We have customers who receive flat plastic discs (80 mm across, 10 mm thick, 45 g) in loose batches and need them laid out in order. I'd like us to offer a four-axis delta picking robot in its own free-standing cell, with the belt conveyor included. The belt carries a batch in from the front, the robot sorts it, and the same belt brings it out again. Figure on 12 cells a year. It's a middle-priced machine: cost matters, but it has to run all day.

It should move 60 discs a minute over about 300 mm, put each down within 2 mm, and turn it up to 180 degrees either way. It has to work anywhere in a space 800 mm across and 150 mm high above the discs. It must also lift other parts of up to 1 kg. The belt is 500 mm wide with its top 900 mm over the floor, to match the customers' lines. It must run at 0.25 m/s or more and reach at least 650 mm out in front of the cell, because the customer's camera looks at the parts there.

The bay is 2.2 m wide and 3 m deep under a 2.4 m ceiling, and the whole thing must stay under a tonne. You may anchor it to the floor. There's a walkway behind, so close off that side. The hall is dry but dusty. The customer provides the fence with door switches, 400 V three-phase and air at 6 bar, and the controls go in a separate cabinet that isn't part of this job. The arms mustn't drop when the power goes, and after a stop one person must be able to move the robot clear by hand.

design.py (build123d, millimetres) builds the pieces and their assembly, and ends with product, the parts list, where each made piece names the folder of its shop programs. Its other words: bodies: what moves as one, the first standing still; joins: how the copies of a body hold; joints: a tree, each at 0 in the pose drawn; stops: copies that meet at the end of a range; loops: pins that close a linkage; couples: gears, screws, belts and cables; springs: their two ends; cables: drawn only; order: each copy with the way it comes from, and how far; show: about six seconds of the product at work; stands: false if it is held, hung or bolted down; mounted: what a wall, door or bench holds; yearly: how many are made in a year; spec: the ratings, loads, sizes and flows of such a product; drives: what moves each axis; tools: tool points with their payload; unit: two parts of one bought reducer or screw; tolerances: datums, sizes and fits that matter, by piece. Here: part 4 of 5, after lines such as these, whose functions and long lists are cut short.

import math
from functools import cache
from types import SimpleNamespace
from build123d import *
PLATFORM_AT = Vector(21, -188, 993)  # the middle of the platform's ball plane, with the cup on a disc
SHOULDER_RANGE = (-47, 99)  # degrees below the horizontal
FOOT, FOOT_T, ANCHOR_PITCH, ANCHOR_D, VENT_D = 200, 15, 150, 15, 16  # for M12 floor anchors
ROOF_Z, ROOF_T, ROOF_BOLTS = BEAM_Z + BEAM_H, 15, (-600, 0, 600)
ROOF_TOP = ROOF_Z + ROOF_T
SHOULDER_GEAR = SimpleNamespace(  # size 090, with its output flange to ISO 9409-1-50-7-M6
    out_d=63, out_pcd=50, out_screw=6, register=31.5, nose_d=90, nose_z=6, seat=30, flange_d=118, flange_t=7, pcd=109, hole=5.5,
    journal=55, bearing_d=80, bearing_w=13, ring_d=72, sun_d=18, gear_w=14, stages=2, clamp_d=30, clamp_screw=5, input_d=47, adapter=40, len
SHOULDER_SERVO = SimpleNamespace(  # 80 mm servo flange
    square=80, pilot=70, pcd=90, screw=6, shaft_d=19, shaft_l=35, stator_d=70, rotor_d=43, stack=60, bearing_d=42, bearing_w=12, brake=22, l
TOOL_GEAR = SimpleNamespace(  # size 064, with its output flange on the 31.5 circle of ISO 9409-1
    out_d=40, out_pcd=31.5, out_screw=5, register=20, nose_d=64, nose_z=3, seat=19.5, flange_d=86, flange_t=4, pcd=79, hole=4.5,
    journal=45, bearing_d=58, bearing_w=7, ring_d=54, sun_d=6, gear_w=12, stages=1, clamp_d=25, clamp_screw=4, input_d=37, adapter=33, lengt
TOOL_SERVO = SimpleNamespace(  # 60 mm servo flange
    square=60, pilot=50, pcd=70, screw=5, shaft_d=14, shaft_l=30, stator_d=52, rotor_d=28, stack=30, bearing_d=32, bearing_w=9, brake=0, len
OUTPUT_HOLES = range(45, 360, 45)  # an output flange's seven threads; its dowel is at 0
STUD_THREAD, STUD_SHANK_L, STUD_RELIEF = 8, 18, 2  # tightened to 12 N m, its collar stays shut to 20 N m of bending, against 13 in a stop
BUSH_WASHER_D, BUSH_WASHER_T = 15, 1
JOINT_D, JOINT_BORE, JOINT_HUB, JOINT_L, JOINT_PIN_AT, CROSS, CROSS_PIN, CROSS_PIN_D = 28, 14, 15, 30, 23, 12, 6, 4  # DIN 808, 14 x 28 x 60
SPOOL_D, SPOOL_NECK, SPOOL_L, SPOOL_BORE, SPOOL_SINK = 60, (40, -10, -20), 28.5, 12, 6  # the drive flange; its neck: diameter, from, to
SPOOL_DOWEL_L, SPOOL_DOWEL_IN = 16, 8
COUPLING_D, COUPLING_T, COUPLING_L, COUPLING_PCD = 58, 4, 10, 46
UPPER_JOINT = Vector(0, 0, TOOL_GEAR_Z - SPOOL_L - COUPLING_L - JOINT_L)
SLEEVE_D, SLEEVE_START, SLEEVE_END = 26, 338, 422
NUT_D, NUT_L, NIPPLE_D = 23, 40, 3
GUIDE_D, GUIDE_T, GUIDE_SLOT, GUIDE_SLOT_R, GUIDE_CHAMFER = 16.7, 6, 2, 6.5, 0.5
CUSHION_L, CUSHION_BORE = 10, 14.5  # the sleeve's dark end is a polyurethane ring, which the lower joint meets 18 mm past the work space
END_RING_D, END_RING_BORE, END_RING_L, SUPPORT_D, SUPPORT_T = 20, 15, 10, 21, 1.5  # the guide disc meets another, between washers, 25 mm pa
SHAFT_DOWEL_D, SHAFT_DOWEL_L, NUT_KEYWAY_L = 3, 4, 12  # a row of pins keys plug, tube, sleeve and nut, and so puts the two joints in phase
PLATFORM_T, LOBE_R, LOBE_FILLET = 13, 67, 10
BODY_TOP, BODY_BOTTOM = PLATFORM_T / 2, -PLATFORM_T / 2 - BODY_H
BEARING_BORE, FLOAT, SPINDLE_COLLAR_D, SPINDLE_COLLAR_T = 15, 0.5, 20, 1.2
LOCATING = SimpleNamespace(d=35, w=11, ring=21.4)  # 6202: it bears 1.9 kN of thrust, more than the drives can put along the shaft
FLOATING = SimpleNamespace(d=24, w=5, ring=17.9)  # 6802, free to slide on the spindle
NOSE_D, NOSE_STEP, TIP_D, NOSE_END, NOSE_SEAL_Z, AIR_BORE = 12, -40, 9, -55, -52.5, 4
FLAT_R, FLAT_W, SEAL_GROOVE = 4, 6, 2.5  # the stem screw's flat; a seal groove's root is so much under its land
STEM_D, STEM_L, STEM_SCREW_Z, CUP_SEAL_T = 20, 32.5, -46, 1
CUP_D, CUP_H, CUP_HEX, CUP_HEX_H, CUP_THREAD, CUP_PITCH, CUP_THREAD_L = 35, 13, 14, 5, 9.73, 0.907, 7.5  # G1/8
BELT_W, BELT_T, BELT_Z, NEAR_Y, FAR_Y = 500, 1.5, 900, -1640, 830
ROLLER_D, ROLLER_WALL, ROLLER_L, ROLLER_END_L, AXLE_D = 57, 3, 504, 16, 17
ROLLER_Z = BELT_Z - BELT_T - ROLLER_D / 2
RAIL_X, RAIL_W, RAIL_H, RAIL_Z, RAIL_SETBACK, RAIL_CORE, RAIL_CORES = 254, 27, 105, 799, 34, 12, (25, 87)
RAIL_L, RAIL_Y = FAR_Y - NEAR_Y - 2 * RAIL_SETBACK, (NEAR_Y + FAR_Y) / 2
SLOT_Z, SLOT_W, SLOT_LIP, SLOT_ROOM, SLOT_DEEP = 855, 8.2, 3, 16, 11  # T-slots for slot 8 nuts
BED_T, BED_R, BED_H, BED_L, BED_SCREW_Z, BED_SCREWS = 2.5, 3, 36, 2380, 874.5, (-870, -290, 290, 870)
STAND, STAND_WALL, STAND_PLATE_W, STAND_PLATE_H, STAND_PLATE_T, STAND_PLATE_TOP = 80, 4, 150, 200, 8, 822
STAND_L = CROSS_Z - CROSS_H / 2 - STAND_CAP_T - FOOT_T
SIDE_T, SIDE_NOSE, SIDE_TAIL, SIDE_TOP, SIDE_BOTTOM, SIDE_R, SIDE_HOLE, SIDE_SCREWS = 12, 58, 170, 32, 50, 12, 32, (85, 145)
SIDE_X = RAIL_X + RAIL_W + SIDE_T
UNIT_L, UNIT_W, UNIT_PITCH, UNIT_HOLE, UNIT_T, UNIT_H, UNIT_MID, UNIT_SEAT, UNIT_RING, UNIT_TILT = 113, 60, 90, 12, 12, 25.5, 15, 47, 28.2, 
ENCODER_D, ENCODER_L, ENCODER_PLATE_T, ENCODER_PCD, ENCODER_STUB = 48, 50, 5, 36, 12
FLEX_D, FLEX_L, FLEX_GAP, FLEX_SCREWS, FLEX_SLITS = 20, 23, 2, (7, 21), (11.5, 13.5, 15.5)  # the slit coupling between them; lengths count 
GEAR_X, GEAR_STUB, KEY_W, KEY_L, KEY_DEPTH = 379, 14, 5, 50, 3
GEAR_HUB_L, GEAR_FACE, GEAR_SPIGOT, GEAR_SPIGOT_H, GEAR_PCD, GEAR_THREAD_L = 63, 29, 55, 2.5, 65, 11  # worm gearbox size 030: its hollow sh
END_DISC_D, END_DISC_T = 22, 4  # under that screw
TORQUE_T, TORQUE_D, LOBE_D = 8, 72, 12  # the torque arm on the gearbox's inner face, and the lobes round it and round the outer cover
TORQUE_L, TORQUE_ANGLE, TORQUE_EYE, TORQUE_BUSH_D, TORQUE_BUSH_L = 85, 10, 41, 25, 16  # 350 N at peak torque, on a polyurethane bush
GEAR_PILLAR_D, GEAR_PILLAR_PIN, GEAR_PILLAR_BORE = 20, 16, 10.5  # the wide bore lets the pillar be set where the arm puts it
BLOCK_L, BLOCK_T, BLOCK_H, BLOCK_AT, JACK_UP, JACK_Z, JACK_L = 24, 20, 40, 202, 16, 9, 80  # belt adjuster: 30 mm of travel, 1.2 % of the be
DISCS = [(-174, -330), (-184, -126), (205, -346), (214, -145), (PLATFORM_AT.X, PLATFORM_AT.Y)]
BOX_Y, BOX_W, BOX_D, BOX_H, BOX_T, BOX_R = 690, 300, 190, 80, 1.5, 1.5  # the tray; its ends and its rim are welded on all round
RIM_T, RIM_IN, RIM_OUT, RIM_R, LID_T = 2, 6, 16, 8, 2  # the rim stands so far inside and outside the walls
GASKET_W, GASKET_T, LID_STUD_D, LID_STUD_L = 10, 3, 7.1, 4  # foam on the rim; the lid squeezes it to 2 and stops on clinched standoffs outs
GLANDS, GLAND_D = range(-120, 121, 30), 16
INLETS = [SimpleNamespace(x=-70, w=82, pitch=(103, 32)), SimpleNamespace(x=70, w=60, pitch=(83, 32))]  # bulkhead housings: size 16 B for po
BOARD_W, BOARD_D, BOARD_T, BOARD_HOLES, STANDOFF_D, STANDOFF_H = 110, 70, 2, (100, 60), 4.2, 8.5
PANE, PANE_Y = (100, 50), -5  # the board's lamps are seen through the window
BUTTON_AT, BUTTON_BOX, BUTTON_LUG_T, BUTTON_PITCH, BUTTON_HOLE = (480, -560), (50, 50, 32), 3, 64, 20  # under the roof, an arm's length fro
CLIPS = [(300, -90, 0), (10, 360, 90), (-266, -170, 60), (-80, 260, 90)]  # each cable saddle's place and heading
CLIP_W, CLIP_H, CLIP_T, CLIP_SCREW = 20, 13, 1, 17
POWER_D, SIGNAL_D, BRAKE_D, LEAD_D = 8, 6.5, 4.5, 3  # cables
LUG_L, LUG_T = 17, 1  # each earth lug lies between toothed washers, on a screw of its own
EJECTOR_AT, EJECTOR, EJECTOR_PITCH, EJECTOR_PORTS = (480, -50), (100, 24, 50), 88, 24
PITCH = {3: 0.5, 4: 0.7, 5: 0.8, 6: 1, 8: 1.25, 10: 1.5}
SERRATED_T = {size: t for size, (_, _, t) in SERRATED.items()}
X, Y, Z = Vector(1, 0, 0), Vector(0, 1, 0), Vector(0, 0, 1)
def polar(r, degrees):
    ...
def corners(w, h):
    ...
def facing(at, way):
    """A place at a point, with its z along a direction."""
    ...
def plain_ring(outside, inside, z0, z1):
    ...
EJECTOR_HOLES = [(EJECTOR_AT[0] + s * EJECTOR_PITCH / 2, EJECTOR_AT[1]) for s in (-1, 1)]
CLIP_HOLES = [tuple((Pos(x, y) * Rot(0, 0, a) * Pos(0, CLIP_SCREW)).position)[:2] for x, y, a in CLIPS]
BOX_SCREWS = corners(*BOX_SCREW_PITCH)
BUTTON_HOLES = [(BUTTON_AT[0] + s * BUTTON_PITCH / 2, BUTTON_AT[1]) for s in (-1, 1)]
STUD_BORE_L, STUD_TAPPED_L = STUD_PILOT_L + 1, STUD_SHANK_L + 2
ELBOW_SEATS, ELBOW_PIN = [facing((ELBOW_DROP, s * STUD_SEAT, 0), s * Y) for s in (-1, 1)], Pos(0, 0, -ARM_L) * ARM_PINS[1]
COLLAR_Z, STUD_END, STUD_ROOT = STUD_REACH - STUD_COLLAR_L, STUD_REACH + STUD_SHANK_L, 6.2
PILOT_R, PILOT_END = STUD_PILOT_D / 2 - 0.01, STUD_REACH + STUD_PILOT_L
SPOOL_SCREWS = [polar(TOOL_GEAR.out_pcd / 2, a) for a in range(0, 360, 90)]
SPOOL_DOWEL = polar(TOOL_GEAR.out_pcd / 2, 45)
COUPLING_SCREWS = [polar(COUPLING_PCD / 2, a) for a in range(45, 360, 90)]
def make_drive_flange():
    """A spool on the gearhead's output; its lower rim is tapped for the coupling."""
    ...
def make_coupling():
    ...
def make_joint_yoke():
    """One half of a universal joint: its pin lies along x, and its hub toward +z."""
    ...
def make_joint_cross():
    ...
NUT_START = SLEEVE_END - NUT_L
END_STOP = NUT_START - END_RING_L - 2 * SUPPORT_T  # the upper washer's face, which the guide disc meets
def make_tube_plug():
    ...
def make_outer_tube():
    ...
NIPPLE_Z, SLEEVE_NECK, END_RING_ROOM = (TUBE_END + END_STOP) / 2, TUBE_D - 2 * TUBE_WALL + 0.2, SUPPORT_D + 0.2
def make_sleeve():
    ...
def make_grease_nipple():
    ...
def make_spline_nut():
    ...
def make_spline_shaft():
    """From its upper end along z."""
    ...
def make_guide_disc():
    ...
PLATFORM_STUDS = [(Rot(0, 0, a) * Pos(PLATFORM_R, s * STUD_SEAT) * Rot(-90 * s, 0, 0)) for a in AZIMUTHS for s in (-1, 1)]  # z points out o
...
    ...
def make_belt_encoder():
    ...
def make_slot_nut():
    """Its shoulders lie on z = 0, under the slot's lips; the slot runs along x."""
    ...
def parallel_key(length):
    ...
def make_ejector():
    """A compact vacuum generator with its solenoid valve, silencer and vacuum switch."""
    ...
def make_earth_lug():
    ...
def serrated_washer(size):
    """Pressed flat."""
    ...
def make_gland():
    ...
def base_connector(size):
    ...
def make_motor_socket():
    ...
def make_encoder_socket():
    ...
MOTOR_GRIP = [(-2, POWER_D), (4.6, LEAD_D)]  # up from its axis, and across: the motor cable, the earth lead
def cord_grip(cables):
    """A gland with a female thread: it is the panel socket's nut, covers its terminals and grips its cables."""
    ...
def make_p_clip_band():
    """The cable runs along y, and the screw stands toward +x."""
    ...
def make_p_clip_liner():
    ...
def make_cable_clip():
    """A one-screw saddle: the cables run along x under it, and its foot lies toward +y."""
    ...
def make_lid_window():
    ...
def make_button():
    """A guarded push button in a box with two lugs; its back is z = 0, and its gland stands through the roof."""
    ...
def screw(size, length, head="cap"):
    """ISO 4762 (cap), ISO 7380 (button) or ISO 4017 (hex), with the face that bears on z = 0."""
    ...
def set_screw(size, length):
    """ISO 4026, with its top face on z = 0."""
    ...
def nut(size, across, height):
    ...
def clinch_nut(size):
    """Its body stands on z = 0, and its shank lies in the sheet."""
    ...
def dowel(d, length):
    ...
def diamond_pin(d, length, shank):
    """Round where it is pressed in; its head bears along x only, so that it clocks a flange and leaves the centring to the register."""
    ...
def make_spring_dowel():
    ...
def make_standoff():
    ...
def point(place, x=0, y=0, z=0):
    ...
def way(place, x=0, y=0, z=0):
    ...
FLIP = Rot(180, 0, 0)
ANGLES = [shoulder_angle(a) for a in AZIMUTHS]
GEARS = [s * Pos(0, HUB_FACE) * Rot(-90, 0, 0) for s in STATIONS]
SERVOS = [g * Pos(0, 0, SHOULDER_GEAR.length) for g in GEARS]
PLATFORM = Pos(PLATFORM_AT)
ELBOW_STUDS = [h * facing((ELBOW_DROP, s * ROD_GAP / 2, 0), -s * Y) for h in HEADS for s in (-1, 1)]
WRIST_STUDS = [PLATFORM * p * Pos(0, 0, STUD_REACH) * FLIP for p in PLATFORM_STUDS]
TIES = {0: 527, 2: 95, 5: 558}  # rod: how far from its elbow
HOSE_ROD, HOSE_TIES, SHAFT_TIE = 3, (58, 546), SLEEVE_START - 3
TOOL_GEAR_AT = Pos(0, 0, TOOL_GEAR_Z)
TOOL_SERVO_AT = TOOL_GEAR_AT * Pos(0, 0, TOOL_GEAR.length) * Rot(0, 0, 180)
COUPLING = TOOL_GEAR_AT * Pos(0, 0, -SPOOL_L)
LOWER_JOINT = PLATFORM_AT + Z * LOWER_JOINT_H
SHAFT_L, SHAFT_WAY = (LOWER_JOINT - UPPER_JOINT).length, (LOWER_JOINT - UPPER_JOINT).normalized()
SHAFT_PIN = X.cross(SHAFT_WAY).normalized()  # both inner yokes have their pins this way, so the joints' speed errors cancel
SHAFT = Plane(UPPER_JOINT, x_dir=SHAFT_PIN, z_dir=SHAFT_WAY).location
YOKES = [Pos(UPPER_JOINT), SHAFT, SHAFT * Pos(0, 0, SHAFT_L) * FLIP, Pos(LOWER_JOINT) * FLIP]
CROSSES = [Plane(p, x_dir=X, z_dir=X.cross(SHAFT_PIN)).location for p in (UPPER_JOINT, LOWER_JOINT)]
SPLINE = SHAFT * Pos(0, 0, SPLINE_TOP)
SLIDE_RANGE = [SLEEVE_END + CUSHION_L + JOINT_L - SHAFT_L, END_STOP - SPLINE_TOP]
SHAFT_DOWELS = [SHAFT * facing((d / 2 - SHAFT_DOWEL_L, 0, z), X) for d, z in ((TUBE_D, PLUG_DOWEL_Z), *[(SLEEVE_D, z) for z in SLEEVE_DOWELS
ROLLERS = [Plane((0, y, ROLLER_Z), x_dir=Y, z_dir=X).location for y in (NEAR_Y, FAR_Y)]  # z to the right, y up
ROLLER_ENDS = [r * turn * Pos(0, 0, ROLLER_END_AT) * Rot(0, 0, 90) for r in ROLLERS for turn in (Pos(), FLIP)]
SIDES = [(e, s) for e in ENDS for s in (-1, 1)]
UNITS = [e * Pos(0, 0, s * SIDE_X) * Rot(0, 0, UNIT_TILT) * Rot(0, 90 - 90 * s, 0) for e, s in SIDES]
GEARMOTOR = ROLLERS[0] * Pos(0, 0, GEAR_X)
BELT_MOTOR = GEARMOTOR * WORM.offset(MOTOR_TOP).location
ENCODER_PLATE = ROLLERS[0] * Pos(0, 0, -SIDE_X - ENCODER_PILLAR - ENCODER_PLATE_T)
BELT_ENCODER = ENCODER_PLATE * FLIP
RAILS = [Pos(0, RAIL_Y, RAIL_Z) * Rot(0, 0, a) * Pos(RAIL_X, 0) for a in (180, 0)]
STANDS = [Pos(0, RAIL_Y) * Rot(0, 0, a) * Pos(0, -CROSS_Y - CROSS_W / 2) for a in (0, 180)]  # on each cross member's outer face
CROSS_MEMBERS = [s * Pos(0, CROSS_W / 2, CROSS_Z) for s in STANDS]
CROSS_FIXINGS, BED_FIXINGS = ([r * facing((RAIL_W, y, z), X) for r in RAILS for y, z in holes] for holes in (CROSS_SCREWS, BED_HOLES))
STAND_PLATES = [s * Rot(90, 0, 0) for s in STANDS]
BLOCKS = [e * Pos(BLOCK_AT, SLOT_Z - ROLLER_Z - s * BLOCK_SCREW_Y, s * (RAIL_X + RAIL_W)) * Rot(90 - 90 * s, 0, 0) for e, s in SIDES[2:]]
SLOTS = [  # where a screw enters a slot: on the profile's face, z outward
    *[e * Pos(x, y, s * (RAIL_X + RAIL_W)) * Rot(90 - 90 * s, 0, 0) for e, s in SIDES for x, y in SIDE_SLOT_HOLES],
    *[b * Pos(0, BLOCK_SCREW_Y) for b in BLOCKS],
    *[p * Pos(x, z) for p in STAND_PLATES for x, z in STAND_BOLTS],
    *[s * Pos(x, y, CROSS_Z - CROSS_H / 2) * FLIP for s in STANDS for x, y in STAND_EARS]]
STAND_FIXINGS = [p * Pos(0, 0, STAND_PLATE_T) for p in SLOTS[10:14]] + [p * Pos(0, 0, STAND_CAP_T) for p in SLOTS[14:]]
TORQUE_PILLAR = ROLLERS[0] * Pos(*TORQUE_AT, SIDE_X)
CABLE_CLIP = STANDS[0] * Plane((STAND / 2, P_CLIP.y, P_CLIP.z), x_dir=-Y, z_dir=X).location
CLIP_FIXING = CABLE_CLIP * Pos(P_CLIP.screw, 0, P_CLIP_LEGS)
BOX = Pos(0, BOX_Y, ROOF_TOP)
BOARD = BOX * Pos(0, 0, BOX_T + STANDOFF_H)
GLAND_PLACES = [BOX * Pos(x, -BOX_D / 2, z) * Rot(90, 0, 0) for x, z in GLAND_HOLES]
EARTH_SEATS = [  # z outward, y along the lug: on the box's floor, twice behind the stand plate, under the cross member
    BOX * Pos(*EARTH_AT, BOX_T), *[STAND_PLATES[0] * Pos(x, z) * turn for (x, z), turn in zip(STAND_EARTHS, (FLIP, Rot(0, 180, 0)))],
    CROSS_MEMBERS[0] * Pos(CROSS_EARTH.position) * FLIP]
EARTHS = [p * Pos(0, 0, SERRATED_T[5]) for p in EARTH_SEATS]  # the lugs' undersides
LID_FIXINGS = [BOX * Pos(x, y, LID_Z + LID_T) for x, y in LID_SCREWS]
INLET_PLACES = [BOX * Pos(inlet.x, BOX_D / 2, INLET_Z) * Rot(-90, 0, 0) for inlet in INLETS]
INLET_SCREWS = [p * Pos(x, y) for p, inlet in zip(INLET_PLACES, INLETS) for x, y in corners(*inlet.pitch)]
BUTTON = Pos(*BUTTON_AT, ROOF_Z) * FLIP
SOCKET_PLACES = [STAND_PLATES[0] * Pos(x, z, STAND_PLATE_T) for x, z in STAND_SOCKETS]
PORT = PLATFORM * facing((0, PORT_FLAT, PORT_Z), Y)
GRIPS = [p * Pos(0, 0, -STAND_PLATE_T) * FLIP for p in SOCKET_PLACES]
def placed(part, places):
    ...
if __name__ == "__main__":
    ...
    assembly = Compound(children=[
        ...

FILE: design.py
        TOOL_GEAR_AT * make_drive_flange(),  # Drive flange-1
        TOOL_GEAR_AT * Pos(*SPOOL_DOWEL, -SPOOL_DOWEL_IN) * Rot(0, 0, 135) * diamond_pin(5, SPOOL_DOWEL_L, SPOOL_DOWEL_IN),  # Flange dowel-1
        *placed(screw(5, 30), [TOOL_GEAR_AT * Pos(x, y, SPOOL_SINK - SPOOL_L) * FLIP for x, y in SPOOL_SCREWS]),  # Flange screw
        COUPLING * make_coupling(),  # Coupling-1
        *placed(screw(5, 12), [COUPLING * Pos(x, y, -COUPLING_T) * FLIP for x, y in COUPLING_SCREWS]),  # Coupling screw
        *placed(make_joint_yoke(), YOKES),  # Joint yoke
        *placed(make_joint_cross(), CROSSES),  # Joint cross
        *placed(make_spring_dowel(), [p * Pos(0, 0, JOINT_PIN_AT) * Rot(90, 0, 0) for p in YOKES]),  # Cross pin
        SHAFT * make_tube_plug(),  # Tube plug-1
        SHAFT * make_outer_tube(),  # Outer tube-1
        SHAFT * make_sleeve(),  # Sleeve-1
        SHAFT * facing((SLEEVE_D / 2, 0, NIPPLE_Z), X) * make_grease_nipple(),  # Grease nipple-1
        SHAFT * Pos(0, 0, NUT_START) * make_spline_nut(),  # Spline nut-1
        *placed(dowel(SHAFT_DOWEL_D, SHAFT_DOWEL_L), SHAFT_DOWELS),  # Shaft pin
        SHAFT * Pos(0, 0, SLEEVE_END) * plain_ring(SLEEVE_D, CUSHION_BORE, 0, CUSHION_L),  # Shaft buffer-1
        SHAFT * Pos(0, 0, END_STOP + SUPPORT_T) * plain_ring(END_RING_D, END_RING_BORE, 0, END_RING_L),  # Shaft buffer ring-1
        *placed(plain_ring(SUPPORT_D, END_RING_BORE, 0, SUPPORT_T), [SHAFT * Pos(0, 0, z) for z in (END_STOP, NUT_START - SUPPORT_T)]),  # Support washer
        SPLINE * make_spline_shaft(),  # Spline shaft-1
        SPLINE * Pos(0, 0, -GUIDE_T) * make_guide_disc(),  # Guide disc-1
        SPLINE * Pos(0, 0, -GUIDE_T) * FLIP * plain_ring(BUSH_WASHER_D, 5.3, 0, BUSH_WASHER_T),  # Guide washer-1
        SPLINE * Pos(0, 0, -GUIDE_T - BUSH_WASHER_T) * FLIP * screw(5, 16, "button"),  # Guide screw-1

        PLATFORM * make_platform(),  # Platform-1
        PLATFORM * make_spindle_housing(),  # Spindle housing-1
        *placed(screw(4, 20), [PLATFORM * Pos(x, y, PLATFORM_T / 2) for x, y in BODY_SCREWS]),  # Housing screw
        PLATFORM * Pos(0, 0, UPPER_SEAT) * outer_ring(LOCATING),  # Locating bearing outer ring-1
        PLATFORM * Pos(0, 0, UPPER_SEAT) * plain_ring(LOCATING.ring, BEARING_BORE, 0, LOCATING.w),  # Locating bearing inner ring-1
        PLATFORM * Pos(0, 0, BODY_BOTTOM) * outer_ring(FLOATING),  # Spindle bearing outer ring-1
        PLATFORM * Pos(0, 0, BODY_BOTTOM) * plain_ring(FLOATING.ring, BEARING_BORE, 0, FLOATING.w),  # Spindle bearing inner ring-1
        PLATFORM * make_spindle(),  # Spindle-1

        PLATFORM * Pos(0, 0, CLIP_Z) * make_shaft_circlip(),  # Shaft circlip-1
        PLATFORM * Pos(0, 0, CLIP_Z) * make_bore_circlip(),  # Bore circlip-1
        *placed(make_rotary_seal(), [PLATFORM * Pos(0, 0, z) * turn for z, turn in zip(SEAL_SEATS, (Pos(), FLIP))]),  # Rotary seal
        PLATFORM * Pos(0, 0, NOSE_SEAL_Z) * o_ring(TIP_D - SEAL_GROOVE),  # Stem seal-1
        PLATFORM * make_tool_stem(),  # Tool stem-1
        PLATFORM * facing((FLAT_R + 8, 0, STEM_SCREW_Z), X) * screw(5, 8),  # Stem screw with thread lock-1
        PLATFORM * Pos(0, 0, CUP_Z) * plain_ring(13.5, 10.2, 0, CUP_SEAL_T),  # Cup sealing ring-1
        PLATFORM * Pos(0, 0, CUP_Z) * make_cup_nipple(),  # Suction cup nipple-1
        PLATFORM * Pos(0, 0, CUP_Z) * make_cup(),  # Suction cup-1
        PORT * make_hose_fitting(),  # Hose fitting-1

        *placed(make_rail(), RAILS),  # Rail
        *placed(make_cross_member(), CROSS_MEMBERS),  # Cross member
        *placed(screw(8, 50), [p * Pos(0, 0, SERRATED_T[8]) for p in CROSS_FIXINGS]),  # Cross member screw
        *placed(serrated_washer(8), CROSS_FIXINGS + STAND_FIXINGS),  # Frame lock washer
        Pos(0, RAIL_Y, BELT_Z - BELT_T) * FLIP * make_slider_bed(),  # Slider bed-1
        *placed(screw(5, 35, "button"), [p * Pos(0, 0, SERRATED_T[5]) for p in BED_FIXINGS]),  # Bed screw
        *placed(clinch_nut(5), [p * Pos(0, 0, -RAIL_W - BED_T) * FLIP for p in BED_FIXINGS]),  # Bed nut
        *placed(make_stand_post(), [s * Pos(0, STAND / 2, FOOT_T) for s in STANDS]),  # Stand post
        *placed(make_stand_cap(), [s * Pos(0, 0, FOOT_T + STAND_L) for s in STANDS]),  # Stand cap
        *placed(make_stand_plate(), STAND_PLATES),  # Stand plate
        *placed(make_slot_nut(), [p * Pos(0, 0, -SLOT_LIP) for p in SLOTS]),  # Slot nut
        *placed(screw(8, 20), [p * Pos(0, 0, SIDE_T) for p in SLOTS[:8]]),  # Side plate screw
        *placed(screw(8, 30), [p * Pos(0, 0, BLOCK_T) for p in SLOTS[8:10]]),  # Block screw
        *placed(screw(8, 18), [p * Pos(0, 0, SERRATED_T[8]) for p in STAND_FIXINGS]),  # Stand screw
        *placed(make_side_plate(), [e * Pos(0, 0, s * (SIDE_X - SIDE_T / 2) - SIDE_T / 2) for e, s in SIDES]),  # Side plate
        *placed(make_adjuster_block(), BLOCKS),  # Adjuster block
        *placed(screw(6, JACK_L, "hex"), [b * facing((SIDE_TAIL - BLOCK_AT + JACK_L, BLOCK_SCREW_Y + JACK_UP, JACK_Z), X) for b in BLOCKS]),  # Jack screw
        *placed(nut(6, 10, 5.2), [b * facing((BLOCK_L / 2, BLOCK_SCREW_Y + JACK_UP, JACK_Z), X) for b in BLOCKS]),  # Jack nut
        *placed(make_bearing_unit_housing(), UNITS),  # Bearing unit housing
        *placed(make_bearing_unit_ring(), UNITS),  # Bearing unit inner ring
        *placed(set_screw(6, 6), [u * p * Pos(0, 0, 6) for u in UNITS for p in UNIT_SET_SCREWS]),  # Bearing set screw
        *placed(plain_ring(20, 10.5, 0, 2), [u * Pos(s * UNIT_PITCH / 2, 0, UNIT_T) for u in UNITS for s in (-1, 1)]),  # Bearing washer
        *placed(screw(10, 25, "hex"), [u * Pos(s * UNIT_PITCH / 2, 0, UNIT_T + 2) for u in UNITS for s in (-1, 1)]),  # Bearing bolt
        *placed(make_roller_tube(), ROLLERS),  # Roller tube
        ROLLER_ENDS[0] * make_keyed_roller_end(),  # Keyed roller end-1
        *placed(make_roller_end(), ROLLER_ENDS[1:]),  # Roller end
        ROLLERS[0] * make_drive_axle(),  # Drive axle-1
        ROLLERS[1] * make_idler_axle(),  # Idler axle-1
        Pos(0, RAIL_Y, ROLLER_Z) * make_belt(),  # Belt-1
        ROLLERS[0] * KEYWAYS[0][0].location * parallel_key(KEY_L),  # Key-1
        ROLLERS[0] * KEYWAYS[1][0].location * parallel_key(ROLLER_END_L),  # Roller key-1
        GEARMOTOR * make_worm_gearbox(),  # Worm gearbox-1
        GEARMOTOR * make_worm_wheel(),  # Worm wheel-1
        BELT_MOTOR * make_belt_motor(),  # Belt motor-1
        BELT_MOTOR * make_belt_motor_rotor(),  # Belt motor rotor-1
        GEARMOTOR * Pos(0, 0, GEAR_HUB_L / 2) * make_axle_end_disc(),  # Axle end disc-1
        GEARMOTOR * Pos(0, 0, GEAR_HUB_L / 2 + END_DISC_T) * screw(5, 16, "button"),  # Axle screw-1
        GEARMOTOR * Pos(0, 0, GEAR_FACE) * make_gearbox_cover(),  # Gearbox cover-1
        *placed(screw(6, 16, "button"), [GEARMOTOR * Pos(x, y, GEAR_FACE + COVER_SEAT) for x, y in GEAR_FACE_HOLES]),  # Cover screw
        GEARMOTOR * Pos(0, 0, -GEAR_FACE - TORQUE_T) * make_torque_arm(),  # Torque arm-1
        *placed(screw(6, 16, "hex"), [GEARMOTOR * Pos(x, y, -GEAR_FACE - TORQUE_T) * FLIP for x, y in GEAR_FACE_HOLES]),  # Torque arm screw
        TORQUE_PILLAR * make_gearbox_pillar(),  # Gearbox pillar-1
        TORQUE_PILLAR * Pos(0, 0, GEAR_PILLAR) * plain_ring(TORQUE_BUSH_D, GEAR_PILLAR_PIN, 0, TORQUE_BUSH_L),  # Torque bush-1
        TORQUE_PILLAR * Pos(0, 0, GEAR_PILLAR_END) * plain_ring(24, 8.4, 0, 2),  # Gearbox washer-1
        TORQUE_PILLAR * Pos(0, 0, GEAR_PILLAR_END + 2) * screw(8, 75),  # Gearbox screw-1
        *placed(make_encoder_pillar(), [ENCODER_PLATE * Pos(x, y, ENCODER_PLATE_T) for x, y in PILLARS]),  # Encoder pillar
        ENCODER_PLATE * make_encoder_plate(),  # Encoder plate-1
        *placed(screw(6, 100), [ENCODER_PLATE * Pos(x, y) * FLIP for x, y in PILLARS]),  # Pillar screw
        BELT_ENCODER * make_belt_encoder(),  # Belt encoder-1
        BELT_ENCODER * make_belt_encoder_shaft(),  # Belt encoder shaft-1
        BELT_ENCODER * make_encoder_coupling(),  # Encoder coupling-1
        *placed(set_screw(3, 5), [BELT_ENCODER * p * Pos(0, 0, 5) for p in FLEX_SET_SCREWS]),  # Encoder set screw
        *placed(screw(4, 10, "button"), [ENCODER_PLATE * Pos(x, y, ENCODER_PLATE_T) for x, y in ENCODER_SCREWS]),  # Encoder screw
        SOCKET_PLACES[0] * make_encoder_socket(),  # Encoder socket-1
        SOCKET_PLACES[1] * make_motor_socket(),  # Motor socket-1
        GRIPS[0] * cord_grip([(0, POWER_D)]),  # Socket cord grip-1
        GRIPS[1] * cord_grip(MOTOR_GRIP),  # Motor cord grip-1
        CABLE_CLIP * make_p_clip_band(),  # P-clip band-1
        CABLE_CLIP * make_p_clip_liner(),  # P-clip liner-1
        CLIP_FIXING * Pos(0, 0, SERRATED_T[5]) * screw(5, 8, "button"),  # P-clip screw-1
        *placed(make_disc(), [Pos(x, y, BELT_Z) for x, y in DISCS]),  # Disc

        BOX * make_box_tray(),  # Box tray-1
        *placed(make_box_end(), [BOX * Plane((s * BOX_W / 2, 0, 0), x_dir=Y * s, z_dir=X * s).location for s in (-1, 1)]),  # Box end
        BOX * Pos(0, 0, BOX_H) * make_box_rim(),  # Box rim-1
        *placed(plain_ring(LID_STUD_D, 4, 0, LID_STUD_L), [BOX * Pos(x, y, BOX_H) for x, y in LID_SCREWS]),  # Lid standoff
        BOX * Pos(0, 0, BOX_H + RIM_T) * make_lid_gasket(),  # Lid gasket-1
        BOX * Pos(0, 0, LID_Z) * make_box_lid(),  # Box lid-1
        *placed(serrated_washer(4), LID_FIXINGS),  # Lid lock washer
        *placed(screw(4, 8, "button"), [p * Pos(0, 0, SERRATED_T[4]) for p in LID_FIXINGS]),  # Lid screw
        *placed(screw(5, 8, "button"), [BOX * Pos(x, y, BOX_T) for x, y in BOX_SCREWS]),  # Box screw
        *placed(make_earth_lug(), EARTHS),  # Earth lug
        *placed(serrated_washer(5), EARTH_SEATS + [p * Pos(0, 0, LUG_T) for p in EARTHS] + BED_FIXINGS + [CLIP_FIXING]),  # Toothed lock washer
        *placed(screw(5, 10, "button"), [p * Pos(0, 0, LUG_T + SERRATED_T[5]) for p in EARTHS]),  # Earth screw
        *placed(make_standoff(), [BOX * Pos(x, y) for x, y in corners(*BOARD_HOLES)]),  # Standoff
        BOARD * make_brake_board(),  # Brake board-1
        *placed(screw(3, 8, "button"), [BOARD * Pos(x, y, BOARD_T) for x, y in corners(*BOARD_HOLES)]),  # Board screw
        *placed(make_gland(), GLAND_PLACES),  # Cable gland
        *placed(nut(GLAND_D, 20, 4), [p * Pos(0, 0, -BOX_T - 4) for p in GLAND_PLACES]),  # Lock nut
        INLET_PLACES[0] * base_connector(INLETS[0]),  # Power connector-1
        INLET_PLACES[1] * base_connector(INLETS[1]),  # Signal connector-1
        *placed(clinch_nut(4), [p * Pos(0, 0, -BOX_T) * FLIP for p in INLET_SCREWS]),  # Connector nut
        *placed(screw(4, 10, "button"), [p * Pos(0, 0, 6) for p in INLET_SCREWS]),  # Connector screw
        BUTTON * make_button(),  # Brake release button-1
        *placed(screw(5, 10, "button"), [Pos(x, y, ROOF_Z - BUTTON_LUG_T) * FLIP for x, y in BUTTON_HOLES]),  # Button box screw
        BOX * Pos(0, PANE_Y, LID_Z) * make_lid_window(),  # Lid window-1
        *placed(make_cable_clip(), [Pos(x, y, ROOF_TOP) * Rot(0, 0, a) for x, y, a in CLIPS]),  # Cable clip
        *placed(screw(5, 8, "button"), [Pos(x, y, ROOF_TOP + CLIP_T) for x, y in CLIP_HOLES]),  # Clip screw
        Pos(*EJECTOR_AT, ROOF_TOP) * make_ejector(),  # Vacuum ejector-1
        *placed(screw(5, 12), [Pos(x, y, ROOF_TOP + 6) for x, y in EJECTOR_HOLES]),  # Ejector screw
    ])


# ================================================================ the product
def n(name, *numbers):
    return [f"{name}-{k}" for k in numbers]


def run(name, first, last=None):
    """Copies first to last, or 1 to first."""
    return n(name, *(range(first, last + 1) if last else range(1, first + 1)))


def share(name, index, count):
    """The copies that belong to the index-th of several like assemblies, counted from 0."""
    return run(name, index * count + 1, (index + 1) * count)


def xyz(v):
    return [round(c, 4) for c in Vector(v)]


def made(name, material, finish, **more):
    return {name: {"folder": name.lower().replace(" ", "_"), "material": material, "finish": finish, **more}}


def bought(name, what, material, finish, grams, **more):
    return {name: {"bought": what, "material": material, "finish": finish, "grams": grams, **more}}


def thread(size, start, end, male=False, pitch=None):
    return {"male": male, "d": size, "pitch": pitch or PITCH[size], "from": xyz(start), "to": xyz(end)}


def threads(size, points, z0, z1):
    return [thread(size, (x, y, z0), (x, y, z1)) for x, y in points]


def stud_threads(seats):
    return [thread(STUD_THREAD, point(p, z=-STUD_BORE_L), point(p, z=-STUD_TAPPED_L)) for p in seats]


STEEL, GALVANISED, ALU, POM = "mild steel S235", "galvanised steel DX51D", "aluminium 6061-T6", "acetal (POM)"
PAINT, CARBON = "#aaa896 paint", "#1c1d1c plastic"
BLACK, BRONZE, OLIVE = (f"{colour} anodised aluminium" for colour in ("#242424", "#80552a", "#5c5c50"))
REDUCER = "planetary reducer size 090, 25:1, two stages, flange output, 3 arcmin, 120 N m rated, 190 N m peak"
SERVO = "AC servo motor 1000 W, 3.2 N m, 9.6 N m peak, 3000 rpm, 80 mm flange, 24 V brake 3.2 N m, multi-turn absolute encoder, thermal protector"
GEARHEAD = "planetary gearbox size 064, 10:1, flange output, 5 arcmin, 15 N m rated, 24 N m peak"
SMALL_SERVO = "AC servo motor 200 W, 0.64 N m, 1.9 N m peak, 3000 rpm, 60 mm flange, multi-turn absolute encoder, thermal protector"
GEARMOTOR_NAME = "worm gearbox 030, 15:1, hollow shaft 14, with induction motor 63, 0.18 kW, 1370 rpm, 400 V, thermal protector"
JOINT, SPLINE_SET = "universal joint DIN 808, 14 x 28 x 60, needle bearings", "ball spline set 14 x 386, hollow shaft with machined ends, one nut 23 x 40 with keyway"
UNIT = "two-bolt flange bearing, cast iron, 17 mm insert with set screws, 12.8 kN"  # the sizes of UCFL203
ENCODER = "incremental encoder 48 mm, shaft 6 with a flat, 2000 pulses, 24 V"
CUP = "vacuum suction cup 35 mm, flat, silicone, G1/8 male, 32 N"
LARGE_WASHER, P_CLIP_NAME = "large washer ISO7093 M5, 15 x 1, stainless A2", "P-clip 8 mm, band 12 wide, rubber-lined steel, M5"
GRIP_THREAD = thread(GLAND_D, (0, 0, 0), (0, 0, 12), pitch=1.5)
SOCKET_THREAD = thread(GLAND_D, (0, 0, 0), (0, 0, -14), male=True, pitch=1.5)
STANDARD = {
    "Frame bolt": "ISO4017 M10x20", "Corner screw": "ISO4762 M10x20", "Roof bolt": "ISO4017 M10x35", "Roof washer": "ISO7089 M10", "Panel screw": "ISO7380 M5x8", "Screen screw": "ISO7380 M5x10",
    "Bracket bolt": "ISO4762 M10x40", "Bracket washer": "ISO7089 M10", "Bracket dowel": "ISO2338 8x28", "Reducer screw": "ISO4762 M5x20", "Motor screw": "ISO4762 M6x20",
    "Clamp screw": "ISO4762 M5x16", "Hub screw": "ISO4762 M6x30", "Bush screw": "ISO7380 M5x8", "Arm pin": "ISO2338 4x6", "Shaft pin": "ISO2338 3x4",
    "Gearhead screw": "ISO4762 M4x25", "Gearhead nut": "ISO10511 M4", "Tool motor screw": "ISO4762 M5x20", "Tool clamp screw": "ISO4762 M4x12",
    "Flange screw": "ISO4762 M5x30", "Coupling screw": "ISO4762 M5x12", "Guide screw": "ISO7380 M5x16", "Housing screw": "ISO4762 M4x20",
    "Spindle bearing outer ring": "BEARING 6802", "Spindle bearing inner ring": "BEARING 6802", "Stem seal": "ORING 6.5x1.5",
    "Locating bearing outer ring": "BEARING 6202", "Locating bearing inner ring": "BEARING 6202",
    "Stem screw with thread lock": "ISO4762 M5x8", "Cross member screw": "ISO4762 M8x50", "Bed screw": "ISO7380 M5x35", "Bed nut": "CLINCH M5",
    "Side plate screw": "ISO4762 M8x20", "Block screw": "ISO4762 M8x30", "Stand screw": "ISO4762 M8x18", "Jack screw": "ISO4017 M6x80", "Jack nut": "ISO4032 M6",
    "Bearing bolt": "ISO4017 M10x25", "Bearing washer": "ISO7089 M10", "Bearing set screw": "ISO4026 M6x6", "Gearbox screw": "ISO4762 M8x75",
    "Torque arm screw": "ISO4017 M6x16", "Cover screw": "ISO7380 M6x16", "Axle screw": "ISO7380 M5x16", "P-clip screw": "ISO7380 M5x8",
    "Lid screw": "ISO7380 M4x8", "Lid standoff": f"STANDOFF M4x{LID_STUD_L}",
    "Pillar screw": "ISO4762 M6x100", "Encoder screw": "ISO7380 M4x10", "Encoder set screw": "ISO4026 M3x5", "Button box screw": "ISO7380 M5x10",
    "Box screw": "ISO7380 M5x8", "Earth screw": "ISO7380 M5x10", "Clip screw": "ISO7380 M5x8", "Ejector screw": "ISO4762 M5x12", "Board screw": "ISO7380 M3x8",
    "Standoff": f"STANDOFF M3x{STANDOFF_H + BOX_T:g}", "Connector screw": "ISO7380 M4x10", "Connector nut": "CLINCH M4", "Cable gland": "GLAND M16"}
FINISHES = {"Frame bolt": PAINT, "Corner screw": PAINT, "Bush screw": "stainless steel", "Bracket bolt": "zinc steel",
            **dict.fromkeys(("Jack screw", "Stand screw", "Gearhead screw", "Flange screw", "Coupling screw", "Stem screw with thread lock"), "blackened steel")}


def gear_pieces(name, what, g, m, grams):
    return {
        **bought(f"{name} housing", what, "steel C45", "blackened steel", grams[0],
                 threads=threads(m.screw, servo_holes(m), g.length, g.length - 15)),
        **bought(f"{name} output", what, "case-hardening steel 16MnCr5", "blackened steel", grams[1],
                 threads=threads(g.out_screw, [polar(g.out_pcd / 2, a) for a in OUTPUT_HOLES], 0, gear_levels(g)[1] - 0.5)),
        **bought(f"{name} input", what, "case-hardening steel 16MnCr5", "steel", grams[2],
                 threads=[thread(g.clamp_screw, *[point(clamp_screw_at(g, m), z=z) for z in (-4.75, -17)])]),
        **bought(f"{name} output bearing", what, "bearing steel 100Cr6", "steel", grams[3]),
        **bought(f"{name} input bearing", what, "bearing steel 100Cr6", "steel", grams[4]),
        **bought(f"{name} seal", what, "rubber NBR", "black rubber", grams[5])}


def servo_pieces(name, what, grams):
    return {
        **bought(f"{name} motor case", what, "aluminium", "aluminium", grams[0]), **bought(f"{name} motor stator", what, "electrical steel", "copper", grams[1]),
        **bought(f"{name} motor rotor", what, "steel C45", "steel", grams[2]), **bought(f"{name} motor bearing", what, "bearing steel 100Cr6", "steel", grams[3]),
        **bought(f"{name} encoder", what, "aluminium", "green plastic", grams[4]), **bought(f"{name} motor cap", what, "PA6-GF30", "black plastic", grams[5])}


pieces = {
    **{k: v for name in ("Roof plate", "Foot plate", "Front post", "Rear post", "Post cap", "Corner pad", "Roof beam", "Beam pad", "Beam flange",
                         "Post pad", "Post flange", "Knee brace", "Rear tie", "Stand post", "Stand cap", "Roof rib", "Long roof rib", "Drive pad")
       for k, v in made(name, STEEL, PAINT).items()},
    **made("Nut bar", STEEL, "steel"), **made("Back panel", "steel DC01", "#bdbcb6 paint"), **made("Rear screen", "steel DC01", "#bdbcb6 paint"), **made("Stand plate", STEEL, "#c4c8c0 paint"),
    **made("Drive bracket", ALU, "aluminium"), **made("Arm hub", ALU, BLACK),
    **made("Elbow head", ALU, BLACK, threads=stud_threads(ELBOW_SEATS)),
    **made("Ball stud", "stainless steel 420", "stainless steel", threads=[thread(STUD_THREAD, (0, 0, PILOT_END + STUD_RELIEF), (0, 0, STUD_END), male=True)]),
    **made("Socket", ALU, BRONZE), **made("Socket liner", POM, "white plastic"), **made("Spring pin", "aluminium 7075-T6", "aluminium"),
    **made("Spring bush", POM, "black plastic"),
    **made("Drive flange", "aluminium 7075-T6", BLACK), **made("Coupling", "aluminium 7075-T6", BLACK), **made("Tube plug", "aluminium 7075-T6", BLACK),
    **made("Outer tube", ALU, OLIVE), **made("Sleeve", ALU, OLIVE), **made("Guide disc", POM, "white plastic"),
    **made("Platform", ALU, "aluminium", threads=stud_threads(PLATFORM_STUDS)),
    **made("Spindle housing", ALU, "aluminium"), **made("Spindle", "stainless steel 420", "stainless steel"), **made("Tool stem", "stainless steel 303", "stainless steel"),
    **made("Rail", "aluminium 6063-T6", "aluminium"), **made("Cross member", "aluminium 6063-T6", "aluminium"),
    **made("Slider bed", GALVANISED, "zinc steel"),
    **made("Side plate", ALU, "aluminium"), **made("Adjuster block", STEEL, "blackened steel"),
    **made("Roller tube", STEEL, "steel"), **made("Roller end", STEEL, "steel"), **made("Keyed roller end", STEEL, "steel"),
    **made("Drive axle", "structural steel S355", "steel"), **made("Idler axle", "structural steel S355", "steel"),
    **made("Gearbox pillar", "structural steel S355", "zinc steel"), **made("Encoder pillar", "structural steel S355", "blackened steel"),
    **made("Encoder plate", STEEL, "blackened steel"), **made("Torque arm", ALU, "aluminium"), **made("Axle end disc", STEEL, "zinc steel"),
    **bought("Disc", "plastic disc 80 x 10, the part that is picked", "PP", "#b4b8b8 plastic", 45, prop=True),
    **{k: v for name in ("Box tray", "Box end", "Box rim") for k, v in made(name, "steel DC01", "zinc steel").items()},
    **made("Box lid", GALVANISED, "zinc steel"), **made("Brake board", "FR4", "green plastic"),
    **{name: {"bought": what, **({"finish": FINISHES[name]} if name in FINISHES else {})} for name, what in STANDARD.items()},
    **gear_pieces("Reducer", REDUCER, SHOULDER_GEAR, SHOULDER_SERVO, (1900, 1000, 170, 190, 80, 20)),
    **bought("Reducer first stage", REDUCER, "case-hardening steel 16MnCr5", "steel", 350),
    **gear_pieces("Tool gearhead", GEARHEAD, TOOL_GEAR, TOOL_SERVO, (650, 420, 80, 40, 22, 5)),
    **servo_pieces("Shoulder", SERVO, (700, 1300, 900, 69, 70, 90)), **bought("Shoulder brake", SERVO, "steel C45", "blackened steel", 500),
    **servo_pieces("Tool", SMALL_SERVO, (260, 340, 230, 30, 60, 50)),
    **bought("Hub dowel", "diamond locating pin 6 x 20, hardened and ground, press-in shank", "hardened shaft steel", "steel", 3.8),
    **bought("Flange dowel", "diamond locating pin 5 x 16, hardened and ground, press-in shank", "hardened shaft steel", "steel", 2.1),
    **bought("Stop pin", "precision shaft 16 f7 x 55, hardened and ground, chamfered", "hardened shaft steel", "steel", 86),
    **bought("Stop buffer", "polyurethane spring tube 40 x 16 x 36, 92 Shore A", "TPU", "#d8b020 plastic", 45),
    **bought("Shaft buffer", "polyurethane tube 26 x 14.5, 90 Shore A, cut to 10", "TPU", "#242424 plastic", 4.4),
    **bought("Shaft buffer ring", "polyurethane tube 20 x 15, 90 Shore A, cut to 10", "TPU", "#d8b020 plastic", 1.6),
    **bought("Support washer", "support washer DIN 988 S 15 x 21 x 1.5, hardened", "spring steel", "steel", 2),
    **bought("Torque bush", "polyurethane spring tube 25 x 16 x 16, 80 Shore A", "TPU", "#242424 plastic", 5.6),
    **bought("Upper arm tube", "carbon fibre tube 70 x 66, twill, cut to 276, with two holes 4 H7 in line", "carbon fibre composite", CARBON, 183),
    **bought("Forearm tube", "carbon fibre tube 20 x 17, cut to 676", "carbon fibre composite", CARBON, 91),
    **bought("Spring", "tension spring, stainless, wire 1.8, 9 outside, free length 117.5 between loop centres, 4.6 N/mm, initial tension 35 N",
             "stainless spring steel 301", "#4a4640 paint", 26),
    **bought("Bush washer", LARGE_WASHER, "stainless steel 304", "stainless steel", 1.2), **bought("Guide washer", LARGE_WASHER, "stainless steel 304", "stainless steel", 1.2),
    **bought("Gearbox washer", "large or penny washer ISO7093 M8, 24 x 2, zinc steel", "mild steel", "zinc steel", 6.2),
    **bought("Cable tie", "cable tie 2.5 x 100, nylon, 80 N", "pa66", "natural white nylon", 0.3, flexible=True),
    **bought("Hose grommet", "push-in rubber grommet for a 10 mm hole, bore 4.6", "rubber EPDM", "black rubber", 0.5),
    **bought("Hose tie", "cable tie 2.5 x 100, nylon, 80 N", "pa66", "natural white nylon", 0.3, flexible=True),
    **bought("Joint yoke", JOINT, "case-hardening steel 16MnCr5", "blackened steel", 65), **bought("Joint cross", JOINT, "case-hardening steel 16MnCr5", "steel", 20),
    **bought("Cross pin", "slotted spring pin ISO 8752 4 x 26, heavy duty", "spring steel", "blackened steel", 1.6),
    **bought("Spline nut", SPLINE_SET, "bearing steel 100Cr6", "steel", 68),
    **bought("Spline shaft", SPLINE_SET, "hardened shaft steel", "blackened steel", 384, threads=[thread(5, (0, 0, 0), (0, 0, 14))]),
    **bought("Grease nipple", "drive-in funnel grease nipple, 3 mm", "brass", "brass", 0.3),
    **bought("Shaft circlip", "shaft circlip DIN 471 15 x 1, groove 14.3 x 1.1", "spring steel", "blackened steel", 0.72, flexible=True),
    **bought("Bore circlip", "bore circlip DIN 472 35 x 1.5, groove 37 x 1.6", "spring steel", "blackened steel", 3.3, flexible=True),
    **bought("Rotary seal", "rotary shaft seal 17 x 23 x 3, single lip without spring, nbr, packed with grease", "rubber NBR", "black rubber", 1.3),
    **bought("Suction cup nipple", CUP, "brass", "nickel", 12.5, threads=[thread(CUP_THREAD, (0, 0, 0), (0, 0, CUP_THREAD_L), male=True, pitch=CUP_PITCH)]),
    **bought("Cup sealing ring", "flat sealing ring DIN 7603 10 x 13.5 x 1, copper, for M10 and G1/8", "copper", "copper", 0.55),
    **bought("Suction cup", CUP, "silicone", "#2c5080 plastic", 4, flexible=True),
    **bought("Hose fitting", "push-in fitting M5, 4 mm tube, straight, 10 bar", "brass", "nickel", 4, threads=[thread(5, (0, 0, 0), (0, 0, -4), male=True)]),
    **bought("Slot nut", "T-slot nut for profile, slot 8, M8, steel", "mild steel", "zinc steel", 11, threads=[thread(8, (0, 0, 1.2), (0, 0, -6.4))]),
    **bought("Bearing unit housing", UNIT, "cast iron", "#22382f paint", 397), **bought("Bearing unit inner ring", UNIT, "bearing steel 100Cr6", "blackened steel", 83,
                                                                                 threads=[thread(6, p.position, point(p, z=5.6)) for p in UNIT_SET_SCREWS]),
    **bought("Belt", "flat conveyor belt, PVC on polyester fabric, antistatic, 500 x 1.5 x 5124, 4 N/mm at 1 %, finger splice", "fabric",
             "#1d3538 plastic", 4360, flexible=True),
    **bought("Key", "parallel key DIN 6885 A 5 x 5 x 50", "steel C45", "steel", 9.6), **bought("Roller key", "parallel key DIN 6885 A 5 x 5 x 16", "steel C45", "steel", 2.9),
    **bought("Worm gearbox", GEARMOTOR_NAME, "aluminium", "#8e8c80 paint", 950,
             threads=[t for s in (-1, 1) for t in threads(6, GEAR_FACE_HOLES, s * GEAR_FACE, s * (GEAR_FACE - GEAR_THREAD_L))]),
    **bought("Worm wheel", GEARMOTOR_NAME, "phosphor bronze", "steel", 300),
    **bought("Gearbox cover", "protective cover for the hollow shaft of a size 030 worm drive, 4 holes on 65", "aluminium", "#8e8c80 paint", 90),
    **bought("Belt motor", GEARMOTOR_NAME, "aluminium", "#b4b6b8 paint", 3100), **bought("Belt motor rotor", GEARMOTOR_NAME, "steel C45", "steel", 1500),
    **bought("Belt encoder", ENCODER, "aluminium", "aluminium", 170, threads=threads(4, ENCODER_SCREWS, 0, 7)),
    **bought("Belt encoder shaft", ENCODER, "stainless steel 303", "stainless steel", 40),
    **bought("Encoder coupling", "flexible slit coupling 20 x 23, bores 6 and 10, set screws, 0.2 mm offset, 2 degrees", "aluminium 7075-T6", BLACK, 15,
             threads=[thread(3, point(p, z=0.5), point(p, z=FLEX_D / 2 + p.position.Y)) for p in FLEX_SET_SCREWS]),
    **bought("Motor socket", "circular panel connector M12 power, S-coded, 3 pins + PE, M16 x 1.5 mount, 630 V, 12 A", "brass", "nickel", 25, threads=[SOCKET_THREAD]),
    **bought("Encoder socket", "circular panel connector M12, A-coded, 8 pins, M16 x 1.5 mount, 30 V, 2 A", "brass", "nickel", 22, threads=[SOCKET_THREAD]),
    **bought("Socket cord grip", "cable gland with female thread M16 x 1.5, cable 4.5 to 10", "brass", "nickel", 30, threads=[GRIP_THREAD]),
    **bought("Motor cord grip", "cable gland with female thread M16 x 1.5, two-hole insert for cables 8 and 3", "brass", "nickel", 30, threads=[GRIP_THREAD]),
    **bought("P-clip band", P_CLIP_NAME, "zinc steel", "zinc steel", 4.9), **bought("P-clip liner", P_CLIP_NAME, "rubber", "black rubber", 0.9, flexible=True),
    **bought("Lid gasket", "self-adhesive sealing strip, closed-cell EPDM foam 10 x 3, 0.95 m", "foam", "black rubber", 4),

    **bought("Cable clip", "one-screw cable saddle 20 x 13, plastic-coated steel", "mild steel", "grey paint", 6),
    **bought("Lid window", "polycarbonate pane 120 x 70 x 2", "PC", "clear", 20),
    **bought("Brake release button", "push button switch with guard ring in a plastic box 50 x 50, momentary, normally open, 24 V 3 A", "PC", "grey plastic", 70),
    **bought("Earth lug", "crimp ring terminal M5, 2.5 mm2", "copper", "tin", 1.5),
    **bought("Toothed lock washer", "serrated lock washer DIN 6798 A, M5", "spring steel", "zinc steel", 0.25),
    **bought("Lid lock washer", "serrated lock washer DIN 6798 A, M4", "spring steel", "zinc steel", 0.14),
    **bought("Frame lock washer", "serrated lock washer DIN 6798 A, M8", "spring steel", "zinc steel", 0.75),
    **bought("Lock nut", "lock nut M16 x 1.5 for glands", "brass", "nickel", 4, threads=[thread(GLAND_D, (0, 0, 0), (0, 0, 4), pitch=1.5)]),
    **bought("Power connector", "heavy-duty connector size 16 B, bulkhead housing with modular insert, 500 V, 16 A", "aluminium", "grey paint", 260),
    **bought("Signal connector", "heavy-duty connector size 10 B, bulkhead housing with 42-pin insert, 250 V, 10 A", "aluminium", "grey paint", 200),
    **bought("Vacuum ejector", "compact vacuum ejector with solenoid valve 24 V 2 W and vacuum switch, 6 bar, 35 l/min", "aluminium", "#30507c paint", 210)}

ROD_NAMES = [f"rod {k}{side}" for k in (1, 2, 3) for side in "ab"]
RIB_NAMES, ROLLER_END_NAMES = [*run("Roof rib", 2), "Long roof rib-1"], ["Keyed roller end-1", *run("Roller end", 3)]
GROMMETS = [[], run("Hose grommet", 2), []]
ROD_TIES = {**{k: n("Cable tie", i + 1) for i, k in enumerate(TIES)}, HOSE_ROD: run("Hose tie", 2)}


def arm_copies(i):
    return [*n("Arm hub", i + 1), *n("Upper arm tube", i + 1), *n("Elbow head", i + 1), *share("Arm pin", i, 2), *share("Ball stud", i, 2)]


def rod_copies(k):
    return [*n("Forearm tube", k + 1), *[c for name in ("Socket", "Socket liner", "Spring pin") for c in share(name, k, 2)],
            *[c for name in ("Spring bush", "Bush washer", "Bush screw") for c in share(name, k, 4)]]


bodies = {
    "cell": ["Roof plate-1"],
    **{f"upper arm {i + 1}": [*arm_copies(i), *n("Reducer output", i + 1), *share("Hub screw", i, 7), *n("Hub dowel", i + 1), *GROMMETS[i]]
       for i in range(3)},
    **{f"first stage {i}": n("Reducer first stage", i) for i in (1, 2, 3)},
    **{f"rotor {i}": n("Shoulder motor rotor", i) + n("Reducer input", i) + n("Clamp screw", i) for i in (1, 2, 3)},
    **{name: rod_copies(k) + ROD_TIES.get(k, []) for k, name in enumerate(ROD_NAMES)},
    "platform": ["Platform-1", "Spindle housing-1", "Hose fitting-1", *run("Ball stud", 7, 12), *run("Housing screw", 3),
                 "Locating bearing outer ring-1", "Spindle bearing outer ring-1", "Bore circlip-1", *run("Rotary seal", 2)],
    "tool rotor": ["Tool motor rotor-1", "Tool gearhead input-1", "Tool clamp screw-1"],
    "drive flange": ["Tool gearhead output-1", "Drive flange-1", "Flange dowel-1", *run("Flange screw", 4), "Coupling-1", *run("Coupling screw", 4),
                     "Joint yoke-1", "Cross pin-1"],
    "upper cross": ["Joint cross-1"],
    "outer tube": ["Joint yoke-2", "Cross pin-2", "Tube plug-1", "Outer tube-1", "Sleeve-1", "Grease nipple-1", "Spline nut-1", "Cable tie-4",
                   *run("Shaft pin", 3), "Shaft buffer-1", "Shaft buffer ring-1", *run("Support washer", 2)],
    "inner shaft": ["Spline shaft-1", "Guide disc-1", "Guide washer-1", "Guide screw-1", "Joint yoke-3", "Cross pin-3"],
    "lower cross": ["Joint cross-2"],
    "spindle": ["Spindle-1", "Joint yoke-4", "Cross pin-4", "Shaft circlip-1", "Locating bearing inner ring-1", "Spindle bearing inner ring-1",
                "Stem seal-1", "Tool stem-1", "Stem screw with thread lock-1",
                "Cup sealing ring-1", "Suction cup nipple-1", "Suction cup-1"],
    "drive roller": ["Drive axle-1", "Roller tube-1", *ROLLER_END_NAMES[:2], "Roller key-1", *run("Bearing unit inner ring", 2), "Key-1", "Worm wheel-1",
                     "Axle end disc-1", "Axle screw-1", *run("Bearing set screw", 4), "Encoder coupling-1", "Belt encoder shaft-1", *run("Encoder set screw", 2)],
    "idler roller": ["Idler axle-1", "Roller tube-2", *ROLLER_END_NAMES[2:], *run("Bearing unit inner ring", 3, 4), *run("Bearing set screw", 5, 8)],
    "belt rotor": ["Belt motor rotor-1"]}


def joined(how, *pairs):
    return [[a, b, how] for first, others in pairs for a in [first] for b in others]


POST_NAMES = ["Front post-1", "Front post-2", "Rear post-1", "Rear post-2"]
PADS_ON_POSTS = [(1,), (2,), (4, 6), (3, 5)]
joins = [
    # MIG: butt welds at the ring's mitres, plug welds on the nut bars, fillet welds elsewhere; TIG, tight all round, on the box
    *joined("weld", *[(name, [f"Foot plate-{k + 1}", f"Post cap-{k + 1}", *n("Post pad", *PADS_ON_POSTS[k])]) for k, name in enumerate(POST_NAMES)],
            *[(f"Roof beam-{k}", [f"Roof beam-{k % 4 + 1}", f"Corner pad-{k}", f"Corner pad-{k % 4 + 1}"]) for k in (1, 2, 3, 4)],
            *[(f"Roof beam-{k}", n("Nut bar", k)) for k in (1, 2, 3, 4)], ("Roof beam-1", n("Beam pad", 1, 2)), ("Roof beam-3", n("Beam pad", 3, 4)),
            *[(f"Knee brace-{k}", [f"Beam flange-{k}", f"Post flange-{k}"]) for k in (1, 2, 3, 4)], ("Rear tie-1", n("Post flange", 5, 6)),
            *[(f"Stand post-{k}", [f"Foot plate-{k + 4}", f"Stand cap-{k}", f"Stand plate-{k}"]) for k in (1, 2)],
            ("Box tray-1", [*run("Box end", 2), "Box rim-1"]), ("Box rim-1", run("Box end", 2)),
            ("Roof plate-1", RIB_NAMES + run("Drive pad", 3)), *[(name, [RIB_NAMES[k - 1]]) for k, name in enumerate(RIB_NAMES)],
            ("Roller tube-1", ROLLER_END_NAMES[:2]), ("Roller tube-2", ROLLER_END_NAMES[2:])),
    # epoxy on the tubes' spigots, retaining compound on the spline nut, stop pins and axles, polyurethane adhesive on the buffers and the window
    # An upper arm cures in a jig that takes its hub's register and its stud seats, and holds the ball line parallel to the shoulder axis within 0.05.
    # A rod cures in a jig on two ball gauges and two posts for its spring pins' holes, which hold its length within 0.05 and its cups in line within 0.5 degrees.
    *joined("glue", *[(f"Upper arm tube-{k}", [f"Arm hub-{k}", f"Elbow head-{k}"]) for k in (1, 2, 3)],
            *[(f"Forearm tube-{k + 1}", share("Socket", k, 2)) for k in range(6)],
            ("Outer tube-1", ["Tube plug-1", "Sleeve-1"]), ("Sleeve-1", ["Spline nut-1", "Shaft buffer-1"]),
            ("Box rim-1", ["Lid gasket-1"]), ("Drive axle-1", ROLLER_END_NAMES[:2]), ("Idler axle-1", ROLLER_END_NAMES[2:]),
            *[(f"Stop pin-{k + 1}", [f"Drive bracket-{k // 2 + 1}", f"Stop buffer-{k + 1}"]) for k in range(6)], ("Box lid-1", ["Lid window-1"])),
    # standoffs and sheet nuts are clinched, grommets pushed in, and the cross pins sprung into yoke and stub alike
    *joined("press", *[(f"Socket-{k}", n("Socket liner", k)) for k in range(1, 13)], *[(f"Drive bracket-{i + 1}", share("Bracket dowel", i, 2)) for i in range(3)],
            *[(f"Arm hub-{k}", n("Hub dowel", k)) for k in (1, 2, 3)], *[(f"Joint yoke-{k}", n("Cross pin", k)) for k in (1, 2, 3, 4)], ("Sleeve-1", ["Grease nipple-1"]),
            ("Spindle housing-1", ["Locating bearing outer ring-1", "Spindle bearing outer ring-1", *run("Rotary seal", 2)]), ("Spindle-1", ["Locating bearing inner ring-1"]),
            ("Drive flange-1", ["Flange dowel-1"]), ("Torque arm-1", ["Torque bush-1"]), ("Box rim-1", run("Lid standoff", len(LID_SCREWS))),
            *[(f"{end}-{k}", n("Arm pin", 2 * k - 1 + j)) for k in (1, 2, 3) for j, end in enumerate(("Arm hub", "Elbow head"))],
            ("Tube plug-1", ["Shaft pin-1"]), ("Sleeve-1", run("Shaft pin", 2, 3)), ("Arm hub-2", ["Hose grommet-1"]),
            ("Elbow head-2", ["Hose grommet-2"]), ("Box tray-1", run("Standoff", 4) + run("Connector nut", 8)), ("Slider bed-1", run("Bed nut", 8))),
    # the reducers' clamp hubs
    *joined("clamp", *[(f"Reducer input-{k}", n("Shoulder motor rotor", k)) for k in (1, 2, 3)], ("Tool gearhead input-1", ["Tool motor rotor-1"])),
    *joined("tie", *[(f"Forearm tube-{k + 1}", ties) for k, ties in ROD_TIES.items()], ("Outer tube-1", ["Cable tie-4"])),
    *joined("rests", ("Slider bed-1", ["Belt-1"]), ("Belt-1", run("Disc", len(DISCS))))]


def joint(name, kind, on, moves, at, axis, **more):
    return {"name": name, "type": kind, "on": on, "moves": moves, "at": xyz(at), "axis": xyz(axis), **more}


SHOULDERS = ["shoulder 1", "shoulder 2", "shoulder 3"]
joints = [
    *[joint(SHOULDERS[i], "hinge", "cell", f"upper arm {i + 1}", p.position, way(p, z=1), range=[round(a - ANGLES[i], 1) for a in SHOULDER_RANGE])
      for i, p in enumerate(GEARS)],
    *[joint(f"{part} {i + 1}", "hinge", "cell", f"{part} {i + 1}", p.position, way(p, z=1)) for i, p in enumerate(SERVOS) for part in ("first stage", "rotor")],
    *[joint(f"elbow {name[4:]}", "ball", f"upper arm {k // 2 + 1}", name, ELBOW_STUDS[k].position, way(ELBOW_STUDS[k], z=1)) for k, name in enumerate(ROD_NAMES)],
    joint("wrist 1a", "ball", ROD_NAMES[0], "platform", WRIST_STUDS[0].position, way(WRIST_STUDS[0], z=1)),
    joint("tool", "hinge", "cell", "drive flange", TOOL_GEAR_AT.position, Z, range=[-180, 180]),
    joint("tool rotor", "hinge", "cell", "tool rotor", TOOL_SERVO_AT.position, Z),
    joint("upper joint a", "hinge", "drive flange", "upper cross", UPPER_JOINT, X), joint("upper joint b", "hinge", "upper cross", "outer tube", UPPER_JOINT, SHAFT_PIN),
    joint("telescope", "slide", "outer tube", "inner shaft", point(SHAFT, z=NUT_START + NUT_L / 2), SHAFT_WAY, range=[round(v, 2) for v in SLIDE_RANGE]),
    joint("lower joint b", "hinge", "inner shaft", "lower cross", LOWER_JOINT, SHAFT_PIN),
    joint("spindle", "hinge", "platform", "spindle", PLATFORM_AT, Z),
    joint("belt", "hinge", "cell", "drive roller", ROLLERS[0].position, -X), joint("idler", "hinge", "cell", "idler roller", ROLLERS[1].position, -X),
    joint("belt rotor", "hinge", "cell", "belt rotor", BELT_MOTOR.position, Z)]
